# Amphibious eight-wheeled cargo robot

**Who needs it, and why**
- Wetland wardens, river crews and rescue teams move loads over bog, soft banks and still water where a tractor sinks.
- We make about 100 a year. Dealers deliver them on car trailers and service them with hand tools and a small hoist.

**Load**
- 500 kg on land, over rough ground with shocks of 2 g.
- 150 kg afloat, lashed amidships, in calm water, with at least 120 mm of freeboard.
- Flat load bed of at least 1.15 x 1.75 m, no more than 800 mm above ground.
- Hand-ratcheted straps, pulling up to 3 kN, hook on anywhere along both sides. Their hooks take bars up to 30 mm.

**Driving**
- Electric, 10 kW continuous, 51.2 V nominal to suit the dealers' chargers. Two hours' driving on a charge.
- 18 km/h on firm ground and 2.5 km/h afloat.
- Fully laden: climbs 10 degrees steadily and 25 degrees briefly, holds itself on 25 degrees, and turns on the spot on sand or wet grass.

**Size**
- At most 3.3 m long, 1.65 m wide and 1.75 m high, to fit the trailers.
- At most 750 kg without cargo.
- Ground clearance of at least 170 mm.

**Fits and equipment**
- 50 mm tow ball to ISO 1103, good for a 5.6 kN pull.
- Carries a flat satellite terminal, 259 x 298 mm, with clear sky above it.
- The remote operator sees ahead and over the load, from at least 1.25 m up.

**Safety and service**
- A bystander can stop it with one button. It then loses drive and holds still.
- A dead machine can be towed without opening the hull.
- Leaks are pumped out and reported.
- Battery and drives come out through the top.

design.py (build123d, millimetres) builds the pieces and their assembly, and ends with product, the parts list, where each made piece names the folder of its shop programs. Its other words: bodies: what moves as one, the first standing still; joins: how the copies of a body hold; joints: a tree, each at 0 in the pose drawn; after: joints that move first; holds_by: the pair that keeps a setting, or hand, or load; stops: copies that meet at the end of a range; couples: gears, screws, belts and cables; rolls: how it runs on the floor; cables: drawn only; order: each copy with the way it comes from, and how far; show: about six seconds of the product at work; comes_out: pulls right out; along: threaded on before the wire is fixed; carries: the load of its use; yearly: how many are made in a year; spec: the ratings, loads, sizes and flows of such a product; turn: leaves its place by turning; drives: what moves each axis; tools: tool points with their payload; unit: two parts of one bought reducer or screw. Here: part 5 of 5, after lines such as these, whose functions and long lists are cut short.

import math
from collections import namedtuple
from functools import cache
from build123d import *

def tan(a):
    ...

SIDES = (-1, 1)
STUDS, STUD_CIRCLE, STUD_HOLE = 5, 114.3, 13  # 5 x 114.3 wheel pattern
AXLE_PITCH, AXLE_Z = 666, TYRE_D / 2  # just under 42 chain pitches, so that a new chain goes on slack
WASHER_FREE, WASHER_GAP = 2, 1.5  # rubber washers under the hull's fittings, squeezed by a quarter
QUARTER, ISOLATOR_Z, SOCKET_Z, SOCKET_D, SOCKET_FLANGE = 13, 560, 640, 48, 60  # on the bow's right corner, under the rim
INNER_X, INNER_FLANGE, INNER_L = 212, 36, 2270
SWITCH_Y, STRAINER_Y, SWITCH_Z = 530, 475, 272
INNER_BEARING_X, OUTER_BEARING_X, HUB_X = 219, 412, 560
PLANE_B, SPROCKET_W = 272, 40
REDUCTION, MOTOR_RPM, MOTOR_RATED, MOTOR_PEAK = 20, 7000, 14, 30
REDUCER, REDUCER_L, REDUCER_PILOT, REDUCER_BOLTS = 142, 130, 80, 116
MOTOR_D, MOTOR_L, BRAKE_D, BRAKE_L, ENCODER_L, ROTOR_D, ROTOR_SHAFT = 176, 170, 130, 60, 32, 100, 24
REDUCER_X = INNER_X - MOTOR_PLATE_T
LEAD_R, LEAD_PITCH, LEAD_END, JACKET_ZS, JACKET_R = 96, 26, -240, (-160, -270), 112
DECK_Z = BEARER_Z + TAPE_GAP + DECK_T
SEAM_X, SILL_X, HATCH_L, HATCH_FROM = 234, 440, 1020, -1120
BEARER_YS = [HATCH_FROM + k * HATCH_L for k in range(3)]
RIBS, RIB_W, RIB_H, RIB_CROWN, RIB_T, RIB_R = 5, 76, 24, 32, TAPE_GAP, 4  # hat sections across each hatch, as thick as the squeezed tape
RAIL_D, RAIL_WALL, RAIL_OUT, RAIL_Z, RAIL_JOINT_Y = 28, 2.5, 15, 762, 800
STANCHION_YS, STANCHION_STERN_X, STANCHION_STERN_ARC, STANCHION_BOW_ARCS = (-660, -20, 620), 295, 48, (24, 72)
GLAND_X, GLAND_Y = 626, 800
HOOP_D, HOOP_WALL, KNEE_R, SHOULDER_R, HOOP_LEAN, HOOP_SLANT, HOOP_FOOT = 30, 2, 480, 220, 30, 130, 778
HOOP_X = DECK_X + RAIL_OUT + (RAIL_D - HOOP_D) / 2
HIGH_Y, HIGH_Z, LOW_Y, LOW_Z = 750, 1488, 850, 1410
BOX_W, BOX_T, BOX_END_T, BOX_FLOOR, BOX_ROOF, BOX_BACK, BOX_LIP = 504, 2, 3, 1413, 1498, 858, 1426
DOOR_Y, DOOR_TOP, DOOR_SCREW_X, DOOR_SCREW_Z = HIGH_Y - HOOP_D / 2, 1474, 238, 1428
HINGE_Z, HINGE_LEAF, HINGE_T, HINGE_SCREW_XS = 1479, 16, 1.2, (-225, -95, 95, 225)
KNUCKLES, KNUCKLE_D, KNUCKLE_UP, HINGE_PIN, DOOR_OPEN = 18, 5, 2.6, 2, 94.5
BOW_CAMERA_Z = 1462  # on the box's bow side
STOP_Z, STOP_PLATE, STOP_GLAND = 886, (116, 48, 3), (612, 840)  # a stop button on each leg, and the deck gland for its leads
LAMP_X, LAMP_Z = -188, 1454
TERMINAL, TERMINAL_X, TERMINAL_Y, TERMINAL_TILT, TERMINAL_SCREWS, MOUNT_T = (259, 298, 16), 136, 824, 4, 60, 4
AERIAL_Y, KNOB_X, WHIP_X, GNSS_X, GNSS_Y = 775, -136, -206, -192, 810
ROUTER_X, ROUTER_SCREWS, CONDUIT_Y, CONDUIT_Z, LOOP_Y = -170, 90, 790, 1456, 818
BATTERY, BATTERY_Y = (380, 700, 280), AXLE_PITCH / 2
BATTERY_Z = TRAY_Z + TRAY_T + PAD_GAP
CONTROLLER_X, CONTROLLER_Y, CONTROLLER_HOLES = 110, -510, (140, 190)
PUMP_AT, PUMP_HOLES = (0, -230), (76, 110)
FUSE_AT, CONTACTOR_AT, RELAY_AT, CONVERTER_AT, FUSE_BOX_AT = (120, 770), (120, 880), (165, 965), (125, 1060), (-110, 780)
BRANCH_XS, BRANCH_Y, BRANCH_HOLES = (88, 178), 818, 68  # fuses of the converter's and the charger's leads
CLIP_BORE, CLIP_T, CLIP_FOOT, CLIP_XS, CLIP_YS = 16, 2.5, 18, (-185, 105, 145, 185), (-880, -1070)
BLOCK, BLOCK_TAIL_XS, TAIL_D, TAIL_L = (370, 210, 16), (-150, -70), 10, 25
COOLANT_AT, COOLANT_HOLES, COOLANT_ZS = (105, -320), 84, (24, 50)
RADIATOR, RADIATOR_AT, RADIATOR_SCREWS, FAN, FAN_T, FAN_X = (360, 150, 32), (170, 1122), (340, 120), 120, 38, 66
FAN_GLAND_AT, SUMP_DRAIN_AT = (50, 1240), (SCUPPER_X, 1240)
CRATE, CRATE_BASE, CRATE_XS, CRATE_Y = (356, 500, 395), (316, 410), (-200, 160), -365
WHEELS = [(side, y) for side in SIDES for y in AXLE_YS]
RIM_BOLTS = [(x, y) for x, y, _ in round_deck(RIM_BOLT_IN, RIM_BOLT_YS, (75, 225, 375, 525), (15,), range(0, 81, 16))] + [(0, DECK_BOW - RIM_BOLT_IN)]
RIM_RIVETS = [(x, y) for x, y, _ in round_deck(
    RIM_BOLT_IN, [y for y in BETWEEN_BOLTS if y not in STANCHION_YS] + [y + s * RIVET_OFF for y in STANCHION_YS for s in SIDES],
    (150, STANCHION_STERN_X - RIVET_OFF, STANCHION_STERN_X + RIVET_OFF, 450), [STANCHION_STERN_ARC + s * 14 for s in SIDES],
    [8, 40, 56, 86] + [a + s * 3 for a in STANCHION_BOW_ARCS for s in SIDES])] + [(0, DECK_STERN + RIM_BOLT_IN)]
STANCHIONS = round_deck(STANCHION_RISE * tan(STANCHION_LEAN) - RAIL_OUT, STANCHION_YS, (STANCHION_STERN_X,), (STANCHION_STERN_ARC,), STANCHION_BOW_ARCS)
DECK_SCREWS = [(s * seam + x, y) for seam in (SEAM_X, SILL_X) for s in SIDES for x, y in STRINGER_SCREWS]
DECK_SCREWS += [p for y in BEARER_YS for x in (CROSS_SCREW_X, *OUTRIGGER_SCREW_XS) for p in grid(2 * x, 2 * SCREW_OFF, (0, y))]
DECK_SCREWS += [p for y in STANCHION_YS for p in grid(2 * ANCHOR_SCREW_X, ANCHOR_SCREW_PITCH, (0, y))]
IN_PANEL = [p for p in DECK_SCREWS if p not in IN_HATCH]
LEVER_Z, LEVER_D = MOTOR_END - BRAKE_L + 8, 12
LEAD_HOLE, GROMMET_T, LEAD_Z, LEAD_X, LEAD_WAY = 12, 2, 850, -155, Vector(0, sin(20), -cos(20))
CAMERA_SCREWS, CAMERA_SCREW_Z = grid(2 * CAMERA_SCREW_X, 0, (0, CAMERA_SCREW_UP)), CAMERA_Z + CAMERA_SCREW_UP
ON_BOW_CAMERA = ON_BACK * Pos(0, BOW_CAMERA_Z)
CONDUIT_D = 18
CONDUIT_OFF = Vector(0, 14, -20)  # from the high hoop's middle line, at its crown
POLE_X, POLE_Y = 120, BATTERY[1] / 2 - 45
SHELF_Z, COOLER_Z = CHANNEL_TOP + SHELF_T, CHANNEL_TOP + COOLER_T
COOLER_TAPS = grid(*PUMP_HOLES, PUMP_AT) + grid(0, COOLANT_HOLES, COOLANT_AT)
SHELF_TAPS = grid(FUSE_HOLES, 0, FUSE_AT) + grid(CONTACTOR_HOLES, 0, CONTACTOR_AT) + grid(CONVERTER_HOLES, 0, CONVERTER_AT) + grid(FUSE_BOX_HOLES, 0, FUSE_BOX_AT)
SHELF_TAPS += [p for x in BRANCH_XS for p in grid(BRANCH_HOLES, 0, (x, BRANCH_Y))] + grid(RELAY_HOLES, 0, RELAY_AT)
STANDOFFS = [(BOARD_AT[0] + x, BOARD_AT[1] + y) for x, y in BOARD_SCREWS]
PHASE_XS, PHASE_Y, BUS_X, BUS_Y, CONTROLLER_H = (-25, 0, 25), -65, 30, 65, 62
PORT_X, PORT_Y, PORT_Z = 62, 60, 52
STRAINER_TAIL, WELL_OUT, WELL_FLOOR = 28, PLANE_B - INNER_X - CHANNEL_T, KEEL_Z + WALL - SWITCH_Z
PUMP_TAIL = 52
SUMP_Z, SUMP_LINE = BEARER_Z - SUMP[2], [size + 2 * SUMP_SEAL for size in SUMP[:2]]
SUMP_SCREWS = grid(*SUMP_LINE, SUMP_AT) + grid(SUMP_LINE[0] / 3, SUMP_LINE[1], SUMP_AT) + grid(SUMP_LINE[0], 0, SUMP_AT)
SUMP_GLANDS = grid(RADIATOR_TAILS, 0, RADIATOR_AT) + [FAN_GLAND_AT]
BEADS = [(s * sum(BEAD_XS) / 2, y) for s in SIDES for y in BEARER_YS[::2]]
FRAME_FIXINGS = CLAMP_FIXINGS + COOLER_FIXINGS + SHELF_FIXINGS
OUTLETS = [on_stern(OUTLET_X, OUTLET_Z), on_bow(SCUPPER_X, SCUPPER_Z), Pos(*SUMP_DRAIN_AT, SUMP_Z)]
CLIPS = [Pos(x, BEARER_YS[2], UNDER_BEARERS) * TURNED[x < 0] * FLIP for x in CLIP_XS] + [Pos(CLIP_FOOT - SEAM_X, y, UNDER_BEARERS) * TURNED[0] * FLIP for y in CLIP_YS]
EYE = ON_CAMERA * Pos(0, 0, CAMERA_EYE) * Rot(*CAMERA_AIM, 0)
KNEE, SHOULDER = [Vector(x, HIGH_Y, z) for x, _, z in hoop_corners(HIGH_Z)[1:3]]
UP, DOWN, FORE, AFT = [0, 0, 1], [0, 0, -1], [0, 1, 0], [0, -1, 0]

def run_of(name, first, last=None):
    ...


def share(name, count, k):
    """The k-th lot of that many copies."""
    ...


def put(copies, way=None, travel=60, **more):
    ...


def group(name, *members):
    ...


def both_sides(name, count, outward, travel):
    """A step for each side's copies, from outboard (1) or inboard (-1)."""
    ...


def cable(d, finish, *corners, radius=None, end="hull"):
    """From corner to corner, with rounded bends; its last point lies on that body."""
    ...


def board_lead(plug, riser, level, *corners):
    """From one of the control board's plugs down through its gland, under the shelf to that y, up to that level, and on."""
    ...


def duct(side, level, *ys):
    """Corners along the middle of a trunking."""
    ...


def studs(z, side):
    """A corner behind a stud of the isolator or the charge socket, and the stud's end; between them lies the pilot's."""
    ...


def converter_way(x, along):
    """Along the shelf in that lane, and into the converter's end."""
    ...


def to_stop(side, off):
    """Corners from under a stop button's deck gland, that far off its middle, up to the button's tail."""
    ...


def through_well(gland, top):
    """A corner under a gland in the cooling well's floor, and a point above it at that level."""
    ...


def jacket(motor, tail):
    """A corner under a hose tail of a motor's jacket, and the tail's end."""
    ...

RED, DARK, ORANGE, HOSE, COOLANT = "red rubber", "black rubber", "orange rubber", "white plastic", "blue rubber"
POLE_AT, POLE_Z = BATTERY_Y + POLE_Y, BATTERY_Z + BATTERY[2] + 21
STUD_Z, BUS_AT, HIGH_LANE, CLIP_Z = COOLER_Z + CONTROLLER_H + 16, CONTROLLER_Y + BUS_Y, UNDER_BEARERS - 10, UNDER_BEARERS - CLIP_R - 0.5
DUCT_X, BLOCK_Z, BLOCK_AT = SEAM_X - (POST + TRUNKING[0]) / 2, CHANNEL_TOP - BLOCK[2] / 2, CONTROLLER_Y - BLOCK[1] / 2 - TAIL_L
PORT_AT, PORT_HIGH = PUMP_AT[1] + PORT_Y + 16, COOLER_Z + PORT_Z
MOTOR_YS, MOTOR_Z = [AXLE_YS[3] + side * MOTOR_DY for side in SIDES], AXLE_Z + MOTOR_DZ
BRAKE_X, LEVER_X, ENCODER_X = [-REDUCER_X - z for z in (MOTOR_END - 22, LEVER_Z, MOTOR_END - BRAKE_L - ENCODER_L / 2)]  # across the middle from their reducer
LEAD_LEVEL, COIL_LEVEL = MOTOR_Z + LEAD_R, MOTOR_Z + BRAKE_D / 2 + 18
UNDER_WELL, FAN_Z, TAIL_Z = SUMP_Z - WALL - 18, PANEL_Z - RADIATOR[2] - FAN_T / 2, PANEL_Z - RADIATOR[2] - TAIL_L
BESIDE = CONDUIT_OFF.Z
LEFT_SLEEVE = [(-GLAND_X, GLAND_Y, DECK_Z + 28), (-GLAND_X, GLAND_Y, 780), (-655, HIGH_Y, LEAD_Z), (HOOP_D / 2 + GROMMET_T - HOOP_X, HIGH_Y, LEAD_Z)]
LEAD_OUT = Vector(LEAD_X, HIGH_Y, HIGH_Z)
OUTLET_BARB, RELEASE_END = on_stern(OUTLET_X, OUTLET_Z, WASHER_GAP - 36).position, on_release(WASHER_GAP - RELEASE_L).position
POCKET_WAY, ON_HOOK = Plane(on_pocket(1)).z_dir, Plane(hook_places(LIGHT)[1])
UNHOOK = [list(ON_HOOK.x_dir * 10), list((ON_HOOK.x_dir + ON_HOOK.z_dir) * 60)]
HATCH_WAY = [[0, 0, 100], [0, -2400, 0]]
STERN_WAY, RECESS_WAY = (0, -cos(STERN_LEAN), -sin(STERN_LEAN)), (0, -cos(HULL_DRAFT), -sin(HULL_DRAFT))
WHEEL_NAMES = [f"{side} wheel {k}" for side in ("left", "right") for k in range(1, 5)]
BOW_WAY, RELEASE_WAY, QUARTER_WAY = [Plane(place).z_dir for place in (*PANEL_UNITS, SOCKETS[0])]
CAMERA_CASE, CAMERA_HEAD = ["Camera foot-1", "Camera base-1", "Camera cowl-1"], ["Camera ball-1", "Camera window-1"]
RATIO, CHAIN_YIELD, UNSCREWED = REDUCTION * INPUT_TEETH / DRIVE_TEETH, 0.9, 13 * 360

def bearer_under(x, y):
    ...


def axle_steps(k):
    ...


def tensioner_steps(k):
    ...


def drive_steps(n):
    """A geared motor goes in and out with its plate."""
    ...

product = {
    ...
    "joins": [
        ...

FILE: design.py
        *[[stud, f"Hub-{k + 1}", "press"] for k in range(8) for stud in share("Wheel stud", STUDS, k)],
        *[["Hitch tube-1", other, "weld"] for other in ("Hitch plate-1", "Ball nut-1")],
        *[[f"Deck nut-{n}", bearer_under(*p), "crimp"] for n, p in enumerate(DECK_SCREWS, 1)],
        *[[f"Seam bead-{n}", panel, "glue"] for n, (x, y) in enumerate(BEADS, 1) for panel in (f"Side panel-{1 + (x > 0)}", "Bow panel-1" if y > 0 else "Stern panel-1")],
        *[[bearer, stringer, "weld"] for bearer in run_of("Cross bearer", 1, 3) for stringer in run_of("Stringer", 1, 2)],
        *[[f"Outrigger-{k + 1}", f"Stringer-{k // 3 + 1}", "weld"] for k in range(6)],
        *[[f"Sill-{k + 1}", f"Outrigger-{k + k // 2 + end}", "weld"] for k in range(4) for end in (1, 2)],
        *[[f"Rail anchor-{3 * right + k + 1}", f"Sill-{1 + 2 * right + (y > BEARER_YS[1])}", "weld"] for right in (0, 1) for k, y in enumerate(STANCHION_YS)],
        # Resistance spot welds in a jig, before coating: nine of 9 mm in each flange, 48 apart, with a flat electrode on the hatch's top so that it stays smooth.
        *[[rib, f"Hatch-{k + 1}", "weld"] for k in range(2) for rib in share("Hatch rib", RIBS, k)],
        *[[side, end, "weld"] for side in run_of("Side strip", 1, 2) for end in ("Stern strip-1", "Bow strip-1")],
        *[[f"Stanchion-{k + 1}", "Stern strip-1" if y < BEARER_YS[0] else "Bow strip-1" if y > BEARER_YS[2] else f"Side strip-{1 + (x > 0)}", "weld"] for k, (x, y, _) in enumerate(STANCHIONS)],
        *[[f"Stanchion-{k + 1}", "Stern rail-1" if y < RAIL_JOINT_Y else "Bow rail-1", "weld"] for k, (x, y, _) in enumerate(STANCHIONS)],
        ["Stern rail-1", "Bow rail-1", "weld"],
        ["Knob guard-1", "Stern strip-1", "weld"],
        *[[plate, tube, "weld"] for plate in run_of("Stop plate", 1, 2) for tube in ("High hoop-1", "Low hoop-1")],
        *[[cheek, rail, "weld"] for cheek in run_of("Arch cheek", 1, 2) for rail in ("Stern rail-1", "Bow rail-1")],
        *[[end, other, "weld"] for end in ("Box end-1", "Box gland end-1") for other in ("High hoop-1", "Low hoop-1", "Box roof-1", "Box floor-1")],
        *[[f"Foot bush-{k + 1}", ("High hoop-1", "Low hoop-1")[k % 2], "weld"] for k in range(4)],
        *[[copy, "High hoop-1", "press"] for copy in run_of("Grommet", 1, 2)],
        ["Lower leaf-1", "Box door-1", "weld"],
        *[[pad, "Battery tray-1", "glue"] for pad in run_of("Battery pad", 1, 2)],
        *[[copy, "Box floor-1", "press"] for copy in run_of("Clinch nut", 1, 2)],
        *[[copy, "Bow shelf-1", "press"] for copy in run_of("Standoff", 1, len(STANDOFFS))],
        *[[copy, "High hoop-1", "tie"] for copy in run_of("Cable tie", 1, 3)],
        *[[strap, "Stern rail-1", "tie"] for strap in ("Orange end-1", "Pale end-1")],
        *[[f"{size} hook-{n}", f"{colour} {part}-1", "linked"] for size, colour in (("Small", "Orange"), ("Large", "Pale")) for n, part in ((1, "end"), (2, "strap"))],
        *[[f"Crate-{n}", panel, "rests"] for n in (1, 2) for panel in ("Hatch-1", f"Side hatch-{2 * n - 1}")],
    ],
    "joints": [
        *[{"name": name, "type": "hinge", "on": "hull", "moves": name, "at": [side * OUTER_BEARING_X, y, AXLE_Z], "axis": [1, 0, 0]} for name, (side, y) in zip(WHEEL_NAMES, WHEELS)],
        *[{"name": f"{name} {part}", "type": "hinge", "on": "hull", "moves": f"{name} {part}", "at": [side * (REDUCER_X + z), y, MOTOR_Z], "axis": [1, 0, 0]}
          for name, side, y in zip(("left", "right"), SIDES, MOTOR_YS) for part, z in (("output", -20), ("rotor", -REDUCER_L - MOTOR_L / 2))],
        *[{"name": f"door screw {n}", "type": "screw", "on": "hull", "moves": f"door screw {n}", "at": [side * DOOR_SCREW_X, DOOR_Y, DOOR_SCREW_Z], "axis": AFT, "pitch": 1,
           "range": [0, UNSCREWED], "comes_out": True, "holds_by": [f"Door screw-{n}", f"Clinch nut-{n}"]} for n, side in enumerate(SIDES, 1)],
        {"name": "door", "type": "hinge", "on": "hull", "moves": "door", "at": [0, DOOR_Y - KNUCKLE_UP, HINGE_Z], "axis": [-1, 0, 0], "range": [0, DOOR_OPEN],
         "after": {f"door screw {n}": UNSCREWED for n in (1, 2)}, "holds_by": "hand"},
        {"name": "camera aim", "type": "ball", "on": "door", "moves": "camera eye", "at": list(EYE.position), "axis": AFT,
         "range": {"tilt": [-45, 45], "lean": [-45, 45], "turn": [-180, 180]}, "holds_by": ["Camera lock-1", "Camera ball-1"]},
    ],
    "stops": [{"joint": "door", "at": 0, "between": ["Box door-1", "Box floor-1"]}, {"joint": "door", "at": DOOR_OPEN, "between": ["Camera base-1", "High hoop-1"]}],
    "couples": [couple for k, side in enumerate(("left", "right")) for couple in (
        {"follows": f"{side} output", "drive": f"{side} wheel 4", "between": [f"Drive sprocket-{k + 1}", f"Input sprocket-{k + 1}"], "belt": f"Input chain-{k + 1}"},
        {"follows": f"{side} rotor", "drive": f"{side} output", "ratio": REDUCTION, "between": [f"Motor rotor-{k + 1}", f"Reducer output-{k + 1}"], "unit": True},
        *[{"follows": f"{side} wheel {n + 1}", "drive": f"{side} wheel {n + 2}", "between": share("Axle sprocket", 2, 3 * k + n), "belt": f"Axle chain-{3 * k + n + 1}"} for n in (2, 1, 0)],
    )],
    "drives": [
        *[{"joint": f"{side} wheel 4", "by": [f"Motor stator-{k + 1}", f"Motor rotor-{k + 1}"], "rated": round(MOTOR_RATED * RATIO * CHAIN_YIELD), "peak": round(MOTOR_PEAK * RATIO * CHAIN_YIELD),
           "speed": 6 * MOTOR_RPM / RATIO, "brake": True} for k, side in enumerate(("left", "right"))],
    ],
    "rolls": {"along": FORE, "wheels": [[name, f"Tyre-{k + 1}"] for k, name in enumerate(WHEEL_NAMES)]},
    "tools": [{"on": "Hatch-1", "at": [0, CRATE_Y, DECK_Z], "payload_kg": 500}],
    "carries": [{"on": run_of("Hatch", 1, 2) + run_of("Side hatch", 1, 4) + run_of("Side panel", 1, 2), "newtons": 5000}],
    # Supply rails:
    #   51.2 V, 220 A rated, held to 400 A peak: battery > 400 A fuse > isolator > contactor with precharge > both motor controllers (70 mm2).
    #   Charging, 50 A: socket > relay > 63 A fuse > isolator > battery (10 mm2). Only the charger's pilot contacts close the relay, so an open socket is dead.
    #   Motor phases, 100 A rated, 220 A at 30 Nm: each controller > its motor (three 35 mm2 leads); encoder and winding thermistor > the same controller.
    #   12 V, 30 A: isolator > 15 A fuse > converter > fuse box, with a way each for the control board (10 A); router, cameras and terminal (7.5 A),
    #   through the left leg; level switches > bilge pump (7.5 A); and thermal switch > fans (5 A).
    #   The control board's plugs 0 to 9: supply, stop buttons, contactor coil, link to the router, right brake, controllers' CAN, bilge alarm, coolant pump, left brake, battery's CAN.
    #   The two stop buttons, in series, feed the contactor's coil and both brake coils (2.5 A each): opening either cuts the drives and sets the brakes; link and pumps stay on.
    # Leads end on their studs and sockets without lugs, boots and plugs, and hoses on their tails without worm clips
    # Outside trunking and clips, light leads are tied to the frame or to a heavy one every 200 mm; those ties are left out
    "cables": [
        cable(14, RED, (POLE_X, POLE_AT + 5, POLE_Z), (FUSE_AT[0] - 35, FUSE_AT[1], POLE_Z), (FUSE_AT[0] - 35, FUSE_AT[1], SHELF_Z + 48)),
        cable(14, RED, (FUSE_AT[0] + 35, FUSE_AT[1], SHELF_Z + 48), (CLIP_XS[2], FUSE_AT[1], CLIP_Z), (CLIP_XS[2], 958, CLIP_Z), (165, 1020, UNDER_WELL), studs(ISOLATOR_Z, 1)[1]),
        cable(14, RED, (CONTACTOR_AT[0] - 15, CONTACTOR_AT[1], SHELF_Z + 82), (CLIP_XS[1], 860, CLIP_Z), (CLIP_XS[1], 958, CLIP_Z), (110, 1020, UNDER_WELL), studs(ISOLATOR_Z, -1)[1]),
        cable(14, RED, (CONTACTOR_AT[0] + 19, CONTACTOR_AT[1], 480), (DUCT_X, CONTACTOR_AT[1], 480), *duct(1, 622, 780, -390), (DUCT_X, BUS_AT, 480), (CONTROLLER_X + BUS_X + 4, BUS_AT, 480)),
        cable(14, RED, (CONTROLLER_X + BUS_X, BUS_AT, STUD_Z), (CONTROLLER_X + BUS_X, BUS_AT, 545), (BUS_X - CONTROLLER_X, BUS_AT, 545), (BUS_X - CONTROLLER_X, BUS_AT, STUD_Z)),
        cable(14, DARK, (-POLE_X, POLE_AT + 5, POLE_Z), (5 - POLE_X, 770, POLE_Z - 8), *duct(-1, 611, 770, -300), (-CONTROLLER_X - BUS_X, BUS_AT, 611), (-CONTROLLER_X - BUS_X, BUS_AT, STUD_Z)),
        cable(14, DARK, (-CONTROLLER_X - BUS_X, BUS_AT + 4, 478), (-CONTROLLER_X - BUS_X, BUS_AT + 65, 478), (CONTROLLER_X - BUS_X, BUS_AT + 65, 478), (CONTROLLER_X - BUS_X, BUS_AT + 4, 478)),
        *[cable(11, ORANGE, (side * (REDUCER_X + LEAD_END), y - k * LEAD_PITCH, LEAD_LEVEL), (-side * (CONTROLLER_X + x), y - k * LEAD_PITCH, LEAD_LEVEL),
                *[(-side * (CONTROLLER_X + x), CONTROLLER_Y + PHASE_Y, z) for z in (LEAD_LEVEL, STUD_Z)]) for side, y in zip(SIDES, MOTOR_YS) for k, x in enumerate(PHASE_XS, -1)],
        *[cable(6, "green rubber", (-side * ENCODER_X, y, MOTOR_Z + 40), (-side * ENCODER_X, y, 655), (-side * ENCODER_X, CONTROLLER_Y - 60, 655), (-side * (CONTROLLER_X + 14), CONTROLLER_Y, 570),
                (-side * (CONTROLLER_X + 14), CONTROLLER_Y, STUD_Z + 2)) for side, y in zip(SIDES, MOTOR_YS)],
        cable(4.4, "grey rubber", (14 - CONTROLLER_X, CONTROLLER_Y, STUD_Z + 2), (14 - CONTROLLER_X, CONTROLLER_Y, 520), (CONTROLLER_X - 14, CONTROLLER_Y, 520), (CONTROLLER_X - 14, CONTROLLER_Y, STUD_Z + 2)),
        cable(5, RED, (CONTACTOR_AT[0] - 15, CONTACTOR_AT[1] - 4, 482), (BRANCH_XS[0] + 15, BRANCH_Y, 482), (BRANCH_XS[0] + 15, BRANCH_Y, SHELF_Z + 30)),
        cable(5, RED, (BRANCH_XS[0] - 15, BRANCH_Y, SHELF_Z + 30), (BRANCH_XS[0] - 15, BRANCH_Y, 475), (32, 860, 425), *converter_way(32, -25)),
        cable(5, DARK, (4 - POLE_X, POLE_AT + 3, POLE_Z), (20, 740, POLE_Z), (20, 740, 425), *converter_way(20, -10)),
        cable(7, DARK, (FUSE_BOX_AT[0] + 43, FUSE_BOX_AT[1], 425), (8, FUSE_BOX_AT[1], 425), *converter_way(8, 20)),
        cable(7, RED, (RELAY_AT[0] + 10, RELAY_AT[1], SHELF_Z + 60), (RELAY_AT[0] + 10, RELAY_AT[1], 560), (290, 1310, UNDER_WELL), studs(SOCKET_Z, 1)[1]),
        cable(7, RED, (RELAY_AT[0] - 10, RELAY_AT[1], SHELF_Z + 60), (RELAY_AT[0] - 10, RELAY_AT[1], 515), (BRANCH_XS[1] + 15, BRANCH_Y, 515), (BRANCH_XS[1] + 15, BRANCH_Y, SHELF_Z + 30)),
        cable(7, RED, (BRANCH_XS[1] - 15, BRANCH_Y, SHELF_Z + 30), (BRANCH_XS[1] - 15, BRANCH_Y, 477), (CONTACTOR_AT[0] - 12, CONTACTOR_AT[1] - 3, 477)),
        cable(7, DARK, (-POLE_X, POLE_AT, POLE_Z + 3), (-POLE_X, POLE_AT, 673), (-60, 860, 673), (50, 1020, UNDER_WELL), (180, 1310, UNDER_WELL), studs(SOCKET_Z, -1)[1]),
        cable(4, "grey rubber", (RELAY_AT[0] + 21, RELAY_AT[1], 440), (205, RELAY_AT[1], 440), (205, RELAY_AT[1], 500), (305, 1310, UNDER_WELL), *studs(SOCKET_Z, 0)),
        board_lead(0, 716, 500, (FUSE_BOX_AT[0] - 30, FUSE_BOX_AT[1], 500), (FUSE_BOX_AT[0] - 30, FUSE_BOX_AT[1], SHELF_Z + 48)),
        board_lead(3, 1152, 692, (-124, BEARER_YS[2] + 39, 692), (616, BEARER_YS[2] + 39, 692), (GLAND_X, 870, 675), (GLAND_X, GLAND_Y, 675), (GLAND_X, GLAND_Y, DECK_Z + 28)),
        # The board's lead goes to the right stop button, and a second one from there under the deck to the left button.
        board_lead(1, 1152, 692, (-150, BEARER_YS[2] + 31, 692), (STOP_GLAND[0] - 3, BEARER_YS[2] + 31, 692), *to_stop(1, -3)),
        cable(5, "grey rubber", *to_stop(1, 3)[::-1], *[(x, BEARER_YS[2] + y, 701) for x, y in ((STOP_GLAND[0] + 3, 5), (STOP_GLAND[0] + 3, 47), (-STOP_GLAND[0], 47), (-STOP_GLAND[0], 5))], *to_stop(-1, 0)),
        board_lead(2, 1138, 480, (100, 990, 480), (CONTACTOR_AT[0], 960, 440), (CONTACTOR_AT[0], CONTACTOR_AT[1] + 32, 440)),
        *[board_lead(plug, riser, 664, *duct(-side, 664, riser, -725), (-side * BRAKE_X, -725, 664), (-side * BRAKE_X, -785, COIL_LEVEL), (-side * BRAKE_X, y, COIL_LEVEL), (-side * BRAKE_X, y, MOTOR_Z + BRAKE_D / 2))
          for plug, riser, side, y in zip((8, 4), (709, 716), SIDES, MOTOR_YS)],
        board_lead(5, 709, 622, *duct(-1, 622, 709, -400), (-CONTROLLER_X, CONTROLLER_Y, 622), (-CONTROLLER_X, CONTROLLER_Y, STUD_Z + 2)),
        board_lead(6, 702, 594, *duct(-1, 594, 702, -70), (-DUCT_X, -70, 355), (10 - INNER_X, 3 - SWITCH_Y, 355), (10 - INNER_X, 3 - SWITCH_Y, SWITCH_Z + 5)),
        board_lead(7, 702, 594, *duct(1, 594, 702, -200), (COOLANT_AT[0], -260, 594), (COOLANT_AT[0], -260, 440), (COOLANT_AT[0], COOLANT_AT[1] + 31, 440)),
        board_lead(9, 716, 655, (0, POLE_AT, 655), (0, POLE_AT, BATTERY_Z + BATTERY[2] + 16)),
        cable(5, DARK, (FUSE_BOX_AT[0] + 10, FUSE_BOX_AT[1], SHELF_Z + 48), (FUSE_BOX_AT[0] + 10, FUSE_BOX_AT[1], 600), *duct(-1, 600, 730, -85), (-DUCT_X, -85, 365),
              (10 - INNER_X, -3 - SWITCH_Y, 365), (10 - INNER_X, -3 - SWITCH_Y, SWITCH_Z + 5)),
        cable(5, DARK, *[(side * x, -SWITCH_Y, z) for side, x, z in ((-1, INNER_X - 9, SWITCH_Z), (-1, 186, SWITCH_Z), (-1, 186, 320), (1, 186, 320), (1, 186, SWITCH_Z), (1, INNER_X - 9, SWITCH_Z))]),
        cable(5, DARK, (INNER_X - 10, -SWITCH_Y, SWITCH_Z + 5), (INNER_X - 10, -SWITCH_Y, 365), (DUCT_X, -100, 365), (45, -100, 365), (45, -100, 540), (PUMP_AT[0], PUMP_AT[1] - 40, 540), (PUMP_AT[0], PUMP_AT[1] - 40, PORT_HIGH + 31)),
        cable(5, DARK, (FUSE_BOX_AT[0] + 30, FUSE_BOX_AT[1], SHELF_Z + 48), (FUSE_BOX_AT[0] + 30, FUSE_BOX_AT[1], 500), (-20, 1180, 500), *through_well(2, FAN_Z), (FAN_GLAND_AT[0], RADIATOR_AT[1] + FAN / 2, FAN_Z)),
        cable(6, DARK, (FUSE_BOX_AT[0] - 10, FUSE_BOX_AT[1], SHELF_Z + 48), (FUSE_BOX_AT[0] - 10, FUSE_BOX_AT[1], 545), (-280, FUSE_BOX_AT[1], 545), (-280, FUSE_BOX_AT[1], HIGH_LANE),
              (-GLAND_X, GLAND_Y, HIGH_LANE + 2), *LEFT_SLEEVE[1:3], (-HOOP_X, HIGH_Y, LEAD_Z), *[(-p.X, p.Y, p.Z) for p in (KNEE, SHOULDER)], LEAD_OUT, LEAD_OUT + LEAD_WAY * 50,
              radius=(20,) * 4 + (36, 36, 20, KNEE_R, SHOULDER_R, 20)),
        cable(11, DARK, *LEFT_SLEEVE),
        cable(CONDUIT_D, DARK, (GLAND_X, GLAND_Y, DECK_Z + 28), (GLAND_X, GLAND_Y, 800), (HOOP_X + BESIDE, HIGH_Y + CONDUIT_OFF.Y, 930), KNEE + Vector(BESIDE, CONDUIT_OFF.Y, BESIDE * tan(HOOP_LEAN / 2)),
              SHOULDER + Vector(BESIDE * tan(45 - HOOP_LEAN / 2), CONDUIT_OFF.Y, BESIDE), (365, HIGH_Y + CONDUIT_OFF.Y, HIGH_Z + BESIDE), (300, CONDUIT_Y, CONDUIT_Z), (BOX_W / 2 + 27, CONDUIT_Y, CONDUIT_Z),
              radius=(120, 120, KNEE_R + BESIDE, SHOULDER_R + BESIDE, 70, 70)),
        cable(6, "grey rubber", (BOX_W / 2 + 27, CONDUIT_Y - 3, CONDUIT_Z), (180, CONDUIT_Y - 3, CONDUIT_Z), (60, CONDUIT_Y, 1428), (ROUTER_X + 56, CONDUIT_Y, 1428)),
        # The camera's and the lamp's leads lie in loops, which pay out as the door opens.
        cable(4, DARK, (ROUTER_X + 56, AERIAL_Y - 3, 1432), (-70, AERIAL_Y - 3, 1432), (-70, LOOP_Y, CAMERA_SCREW_Z), (0, LOOP_Y, CAMERA_SCREW_Z), (0, DOOR_Y, CAMERA_SCREW_Z), radius=(20,) * 3, end="door"),
        cable(3, DARK, (ROUTER_X + 56, AERIAL_Y - 10, 1436), (-85, AERIAL_Y - 10, 1436), (-85, LOOP_Y - 16, LAMP_Z), (LAMP_X, LOOP_Y - 16, LAMP_Z), (LAMP_X, DOOR_Y + 12, LAMP_Z), radius=(18,) * 3, end="door"),
        cable(4, DARK, (ROUTER_X + 56, GNSS_Y + 7, 1424), (0, TERMINAL_Y + 4, 1424), (0, TERMINAL_Y + 4, BOW_CAMERA_Z), (ON_BOW_CAMERA * Pos(0, 0, -14)).position),
        cable(4, DARK, (ROUTER_X + 56, GNSS_Y, 1432), (TERMINAL_X, TERMINAL_Y, 1432), (TERMINAL_X, TERMINAL_Y, BOX_ROOF + BOX_T + MOUNT_T)),
        cable(3, DARK, (GNSS_X, GNSS_Y, BOX_ROOF - 10), (GNSS_X, GNSS_Y, BOX_FLOOR + 28)),
        # Bowden cables from the hand release to the brakes' levers.
        *[cable(5, DARK, RELEASE_END - Vector(0, 5 * side), (RELEASE_END.X, RELEASE_END.Y - 5 * side, LEAD_LEVEL), (-side * LEVER_X, RELEASE_END.Y - 5 * side, LEAD_LEVEL), (-side * LEVER_X, y - LEVER_D / 2, LEAD_LEVEL))
          for side, y in zip(SIDES, MOTOR_YS)],
        # Bilge hoses: one from the strainer in each chain well, and one to the outlet.
        *[cable(16, HOSE, (side * PORT_X, PORT_AT, PORT_HIGH), (side * 150, PORT_AT, PORT_HIGH), (side * PLANE_B, -330, PORT_HIGH), (side * PLANE_B, -STRAINER_Y, PORT_HIGH), (side * PLANE_B, -STRAINER_Y, SWITCH_Z + STRAINER_TAIL))
          for side in SIDES],
        cable(16, HOSE, (0, PORT_AT, PORT_HIGH + 60), (0, PORT_AT, 650), *duct(-1, 650, -300, -750), (CLIP_FOOT - SEAM_X, -830, CLIP_Z), (CLIP_FOOT - SEAM_X, -1130, CLIP_Z), OUTLET_BARB),
        # The cooling well drains overboard through the bow.
        cable(16, HOSE, *[(OUTLETS[k] * Pos(0, 0, WASHER_GAP - back)).position for k, back in ((2, 36), (2, 88), (1, 60), (1, 36))]),
        # Coolant: pump > radiator > water block > right motor > left motor > pump.
        cable(13, COOLANT, (COOLANT_AT[0] + PUMP_TAIL, COOLANT_AT[1], COOLER_Z + COOLANT_ZS[1]), (DUCT_X, COOLANT_AT[1], COOLER_Z + COOLANT_ZS[1]), *duct(1, 606, COOLANT_AT[1], 705), (175, 770, 606),
              (CLIP_XS[3], 870, CLIP_Z), (CLIP_XS[3], 965, CLIP_Z), (SUMP_GLANDS[1][0], 1030, SUMP_Z - 110), *through_well(1, TAIL_Z)),
        cable(13, COOLANT, (BLOCK_TAIL_XS[0], BLOCK_AT, BLOCK_Z), (BLOCK_TAIL_XS[0], -770, BLOCK_Z), *duct(-1, 633, -770, 720), (CLIP_XS[0], 860, CLIP_Z), (CLIP_XS[0], 980, CLIP_Z),
              (-80, 1090, SUMP_Z - 90), *through_well(0, TAIL_Z)),
        cable(13, COOLANT, (BLOCK_TAIL_XS[1], BLOCK_AT, BLOCK_Z), *jacket(1, 1)),
        cable(13, COOLANT, *jacket(1, 0)[::-1], *jacket(0, 0)),
        cable(13, COOLANT, *jacket(0, 1)[::-1], (150, -780, BLOCK_Z), (203, -700, COOLER_Z + COOLANT_ZS[0]), (203, COOLANT_AT[1], COOLER_Z + COOLANT_ZS[0]), (COOLANT_AT[0] + PUMP_TAIL, COOLANT_AT[1], COOLER_Z + COOLANT_ZS[0])),
    ],
    "order": [
        put("Tub-1"), put(run_of("Wear strip", 1, 6), UP, 600),
        put(run_of("Rivet seal", 1, 5), STERN_WAY, 20), put(run_of("Rivet seal", 6, 8), BOW_WAY, 20),
        group("skid", put(["Left keel skid-1", "Right keel skid-1"]), put("Stern skid-1", AFT), put("Bow skid-1", FORE)),

        put("@skid", DOWN, 300), put(run_of("Skid rivet", 1, 5), STERN_WAY, 30), put(run_of("Skid rivet", 6, 8), BOW_WAY, 30),
        put(run_of("Plug seal", 1, 2), POCKET_WAY, 20), put(run_of("Drain plug", 1, 2), POCKET_WAY), put(run_of("Plug nut", 1, 2), -POCKET_WAY, 16),
        put("Outlet seal-1", STERN_WAY, 20), put("Bilge outlet-1", STERN_WAY), put("Outlet nut-1", [-v for v in STERN_WAY], 32),
        put(["Outlet seal-2", "Panel seal-1"], BOW_WAY, 30), put(["Scupper-1", "Vent-1"], BOW_WAY), put(["Outlet nut-2", "Panel nut-1"], -BOW_WAY, 32),
        put(run_of("Socket gasket", 1, 2), QUARTER_WAY, 20), put(["Isolator-1", "Charge socket-1"], QUARTER_WAY, 80), put(run_of("Socket nut", 1, 2), -QUARTER_WAY),
        group(
            "frame",
            group("stern member", put("End tube-1"), put("Nut bar-1", AFT)),
            put("@stern member"), put(run_of("Cross tube", 1, 3) + ["End tube-2"], UP),
            *[step for k, side in enumerate(SIDES) for step in (
                group(f"inner rail {k + 1}", put(f"Inner rail-{k + 1}"), put(share("Plate nut", 4, k), (side, 0, 0)), put([f"Shelf nut-{n}" for n, (x, _) in enumerate(FRAME_FIXINGS, 1) if x * side > 0], DOWN, 20)),
                put(f"@inner rail {k + 1}", (side, 0, 0), 200))],
            *both_sides("Axle web", 8, 1, 60),
            *[step for k, side in enumerate(SIDES) for step in (group(f"outer rail {k + 1}", put(f"Outer rail-{k + 1}"), put(share("Nut plate", 4, k), (-side, 0, 0))), put(f"@outer rail {k + 1}", (side, 0, 0)))],
            put(run_of("Deck post", 1, 6) + run_of("Tensioner upright", 1, 6), UP), put(run_of("Post cap", 1, 6), UP), put(run_of("Frame nut", 1, 4), UP, 30),
            *[step for k, (side, _) in enumerate(WHEELS) for step in (
                group(f"inner housing {k + 1}", put(f"Inner housing-{k + 1}"), put([f"Inner bearing-{k + 1}", f"Inner bearing ring-{k + 1}"], (side, 0, 0), 40), put(f"Circlip-{k + 1}", (side, 0, 0), 20)),
                put(f"@inner housing {k + 1}", path=[[side * 45, 0, 0], [0, 0, 400]]))],
            *both_sides("Housing bolt", 16, -1, 30),
            *[step for n, side in enumerate(SIDES, 1) for step in (
                put([f"Level switch-{n}", f"Bilge strainer-{n}"], path=[[side * 46, 0, 0], [0, 0, 300]]), put([f"Thin nut-{n + 1}", f"Thin nut-{n + 3}"], (-side, 0, 0), 20))],
            *[step for k in range(6) for step in tensioner_steps(k)],
        ),
        put("@frame", UP, 600),
        *[step for k in range(8) for step in axle_steps(k)],
        *drive_steps(1), *drive_steps(2), put("Motor tie-1", UP), *both_sides("Tie bolt", 1, 1, 40),
        put(run_of("Axle chain", 1, 6) + run_of("Input chain", 1, 2), in_place="threaded"),
        put(run_of("Hitch ring", 1, 2), RECESS_WAY, 120), put("Hitch gasket-1", RECESS_WAY, 120),
        group("hitch", put("Hitch plate-1"), put("Hitch tube-1", AFT), put("Ball nut-1", path=[[0, 0, -3], [0, -60, 0]]), put("Tow ball-1", UP)),
        put("@hitch", RECESS_WAY, 120), put(run_of("Hitch seal", 1, 2), RECESS_WAY, 120), put(run_of("Hitch bolt", 1, 2), RECESS_WAY, 120),
        put("Battery tray-1", UP, 400), put(run_of("Tray screw", 1, 4) + run_of("Battery pad", 1, 2), UP), put("Battery-1", UP, 400), put(run_of("Battery clamp", 1, 2), UP, 320),
        group("cooler", put("Water block-1"), put("Cooling plate-1", UP), put(run_of("Motor controller", 1, 2), UP), put(run_of("Controller screw", 1, 8), UP, 30)),
        put("@cooler", UP, 340),
        group("shelf", put("Bow shelf-1"), put(run_of("Standoff", 1, len(STANDOFFS)), DOWN, 20), put(run_of("Box gland", 1, 5), DOWN, 20), put("Control board-1", UP), put(run_of("Board screw", 1, len(STANDOFFS)), UP, 20)),
        put("@shelf", UP, 350), put(run_of("Frame screw", 1, 12), UP, 30),
        put([f"{name}-1" for name in ("Bilge pump", "Coolant pump", "Main fuse", "Converter fuse", "Charge fuse", "Contactor", "Charge relay", "Converter", "Fuse box", "Control cover")], UP, 320),
        put(run_of("Unit screw", 1, len(COOLER_TAPS + SHELF_TAPS)) + run_of("Cover screw", 1, 4), UP, 30),
        put(run_of("Trunking", 1, 2), UP, 120), *both_sides("Trunking screw", 3, -1, 40),
        group("bearers", put(run_of("Cross bearer", 1, 3)), *both_sides("Stringer", 1, 1, 60), put(run_of("Outrigger", 1, 6), UP), put(run_of("Sill", 1, 4), UP),
              put(run_of("Rail anchor", 1, 6), UP), put(run_of("Deck nut", 1, len(DECK_SCREWS)), UP, 30),
              put(run_of("Frame nut", 5, 4 + len(CLIPS)), DOWN, 30), put(run_of("Cable clip", 1, len(CLIPS)), DOWN, 20), put(run_of("Clip screw", 1, len(CLIPS)), DOWN, 20)),
        put("@bearers", UP), put(run_of("Post screw", 1, 6), UP), put(["Bearer tape-1", "Rim tape-1"], UP, 30),
        group(
            "deck",
            put(run_of("Side strip", 1, 2)), put(["Stern strip-1", "Bow strip-1"], UP), put(run_of("Stanchion", 1, len(STANCHIONS)) + ["Knob guard-1"], UP),
            put("Stern rail-1", UP), put("Bow rail-1", UP), *both_sides("Arch cheek", 1, 1, 30),
            put(run_of("Side panel", 1, 2) + ["Stern panel-1", "Bow panel-1"], DOWN), put(run_of("Rim rivet", 1, len(RIM_RIVETS)), UP, 15),
            put(run_of("Deck gland", 1, 2) + run_of("Deck gland", 7, 8), UP, 30), put(run_of("Gland nut", 1, 2) + run_of("Gland nut", 7, 8), DOWN, 20),
            put("Panel seal-2", RELEASE_WAY, 20), put("Brake release-1", RELEASE_WAY, 80), put("Panel nut-2", -RELEASE_WAY, 60),
            put("Radiator-1", DOWN), put(run_of("Radiator screw", 1, 4), UP, 30),
            group("well", put("Cooling well-1"), put(run_of("Deck gland", 4, 6), DOWN, 30), put(run_of("Gland nut", 4, 6) + ["Outlet seal-3", "Well tape-1"], UP, 120),
                  put("Scupper-2", UP, 150), put("Outlet nut-3", DOWN, 40)),
            put("@well", DOWN, 120), put(run_of("Well screw", 1, len(SUMP_SCREWS)), UP, 30), put(run_of("Well nut", 1, len(SUMP_SCREWS)), DOWN, 20),
        ),
        put("@deck", UP, 150), put(run_of("Deck screw", 1, len(IN_PANEL)), UP, 30), put(run_of("Seam bead", 1, 4), in_place="poured"),
        put(run_of("Rim bolt", 1, len(RIM_BOLTS)), UP, 30), put(run_of("Rim nut", 1, len(RIM_BOLTS)), DOWN, 20),
        group(
            "arch",
            put(["Box end-1", "Box gland end-1"]), put("High hoop-1", (0, -1, 1), 30), put("Low hoop-1", DOWN, 20), put("Box roof-1", (0, 1, 1)),
            group("box floor", put("Box floor-1"), put(run_of("Clinch nut", 1, 2), FORE, 120)), put("@box floor", (0, -1, -1), 40),
            *both_sides("Foot bush", 2, 1, 40), put("Grommet-1", (1, 0, 0), 15), put("Grommet-2", LEAD_WAY, 15),
            put("Deck gland-3", (1, 0, 0), 25), put("Gland nut-3", (-1, 0, 0), 20),
            *both_sides("Stop plate", 1, -1, 30), *both_sides("Stop button", 1, 1, 80), *[put(f"Panel nut-{n}", (-side, 0, 0), 50) for n, side in enumerate(SIDES, 3)],
            put("Bow camera-1", FORE), put("Panel nut-5", path=[[0, -45, 0], [0, 0, -5.5], [0, -150, 0]]),
            put("GNSS aerial-1", UP, 30), put("Thin nut-1", path=[[0, 0, -35], [0, -150, 0]]),
            put("Router-1", path=[[0, 0, 27], [0, -120, 0]]), put(run_of("Small screw", 3, 4), DOWN, 20), put("Whip aerial-1", DOWN, 20), put("Knob aerial-1", DOWN, 20),
            put("Terminal mount-1", UP), put("Satellite terminal-1", UP), put(run_of("Terminal screw", 1, 2), DOWN, 100),
            group("door", put("Box door-1"), put(["Upper leaf-1", "Lower leaf-1"], AFT), put(CAMERA_CASE + CAMERA_HEAD, AFT), put("Camera lock-1", DOWN, 20), put("Status lamp-1", AFT), put(run_of("Small screw", 1, 2) + ["Lamp nut-1"], FORE, 20)),
            put("@door", AFT), put(run_of("Hinge screw", 1, 4) + run_of("Door screw", 1, 2), AFT, 30),
            put(run_of("Cable tie", 1, 3), in_place="tied"),
        ),
        put("@arch", UP, 120), *both_sides("Arch bolt", 2, 1, 60), *both_sides("Arch nut", 2, -1, 25),
        *[step for k in range(2) for step in (group(f"hatch {k + 1}", put(f"Hatch-{k + 1}"), put(share("Hatch rib", RIBS, k), DOWN)), put(f"@hatch {k + 1}", path=HATCH_WAY))],
        put(run_of("Side hatch", 1, 4), path=HATCH_WAY), put(run_of("Deck screw", len(IN_PANEL) + 1, len(DECK_SCREWS)), UP, 30),
        *[put([f"Rim-{k + 1}", f"Tyre-{k + 1}"], (side, 0, 0), 250) for k, (side, _) in enumerate(WHEELS)],
        *both_sides("Wheel nut", 4 * STUDS, 1, 160),
        put(run_of("Crate", 1, 2), UP, 100),
        put(["Small hook-2", "Large hook-2"], path=UNHOOK),
        put(["Small ratchet-1", "Small hook-1"], UP, 300), put(["Large ratchet-1", "Ratchet grip-1", "Large hook-1"], UP, 300),
        put(["Orange strap-1", "Orange end-1", "Pale strap-1", "Pale end-1"], in_place="threaded"),
    ],
    "show": [
        {"move": {"roll": 1500}, "seconds": 2.5},
        {"move": {"roll": 0}, "seconds": 2},
        {"move": {"left wheel 4": -360, "right wheel 4": 360}, "seconds": 2},
    ],
    "spec": {"grams": 558000, "size": [1460, 2960, 1570], "volts": 51.2, "watts": 10000, "run_hours": 2,
             "loads": [{"on": "Tow ball-1", "newtons": 5600, "way": AFT}]},  # its own laden weight up a 30 degree bank
}
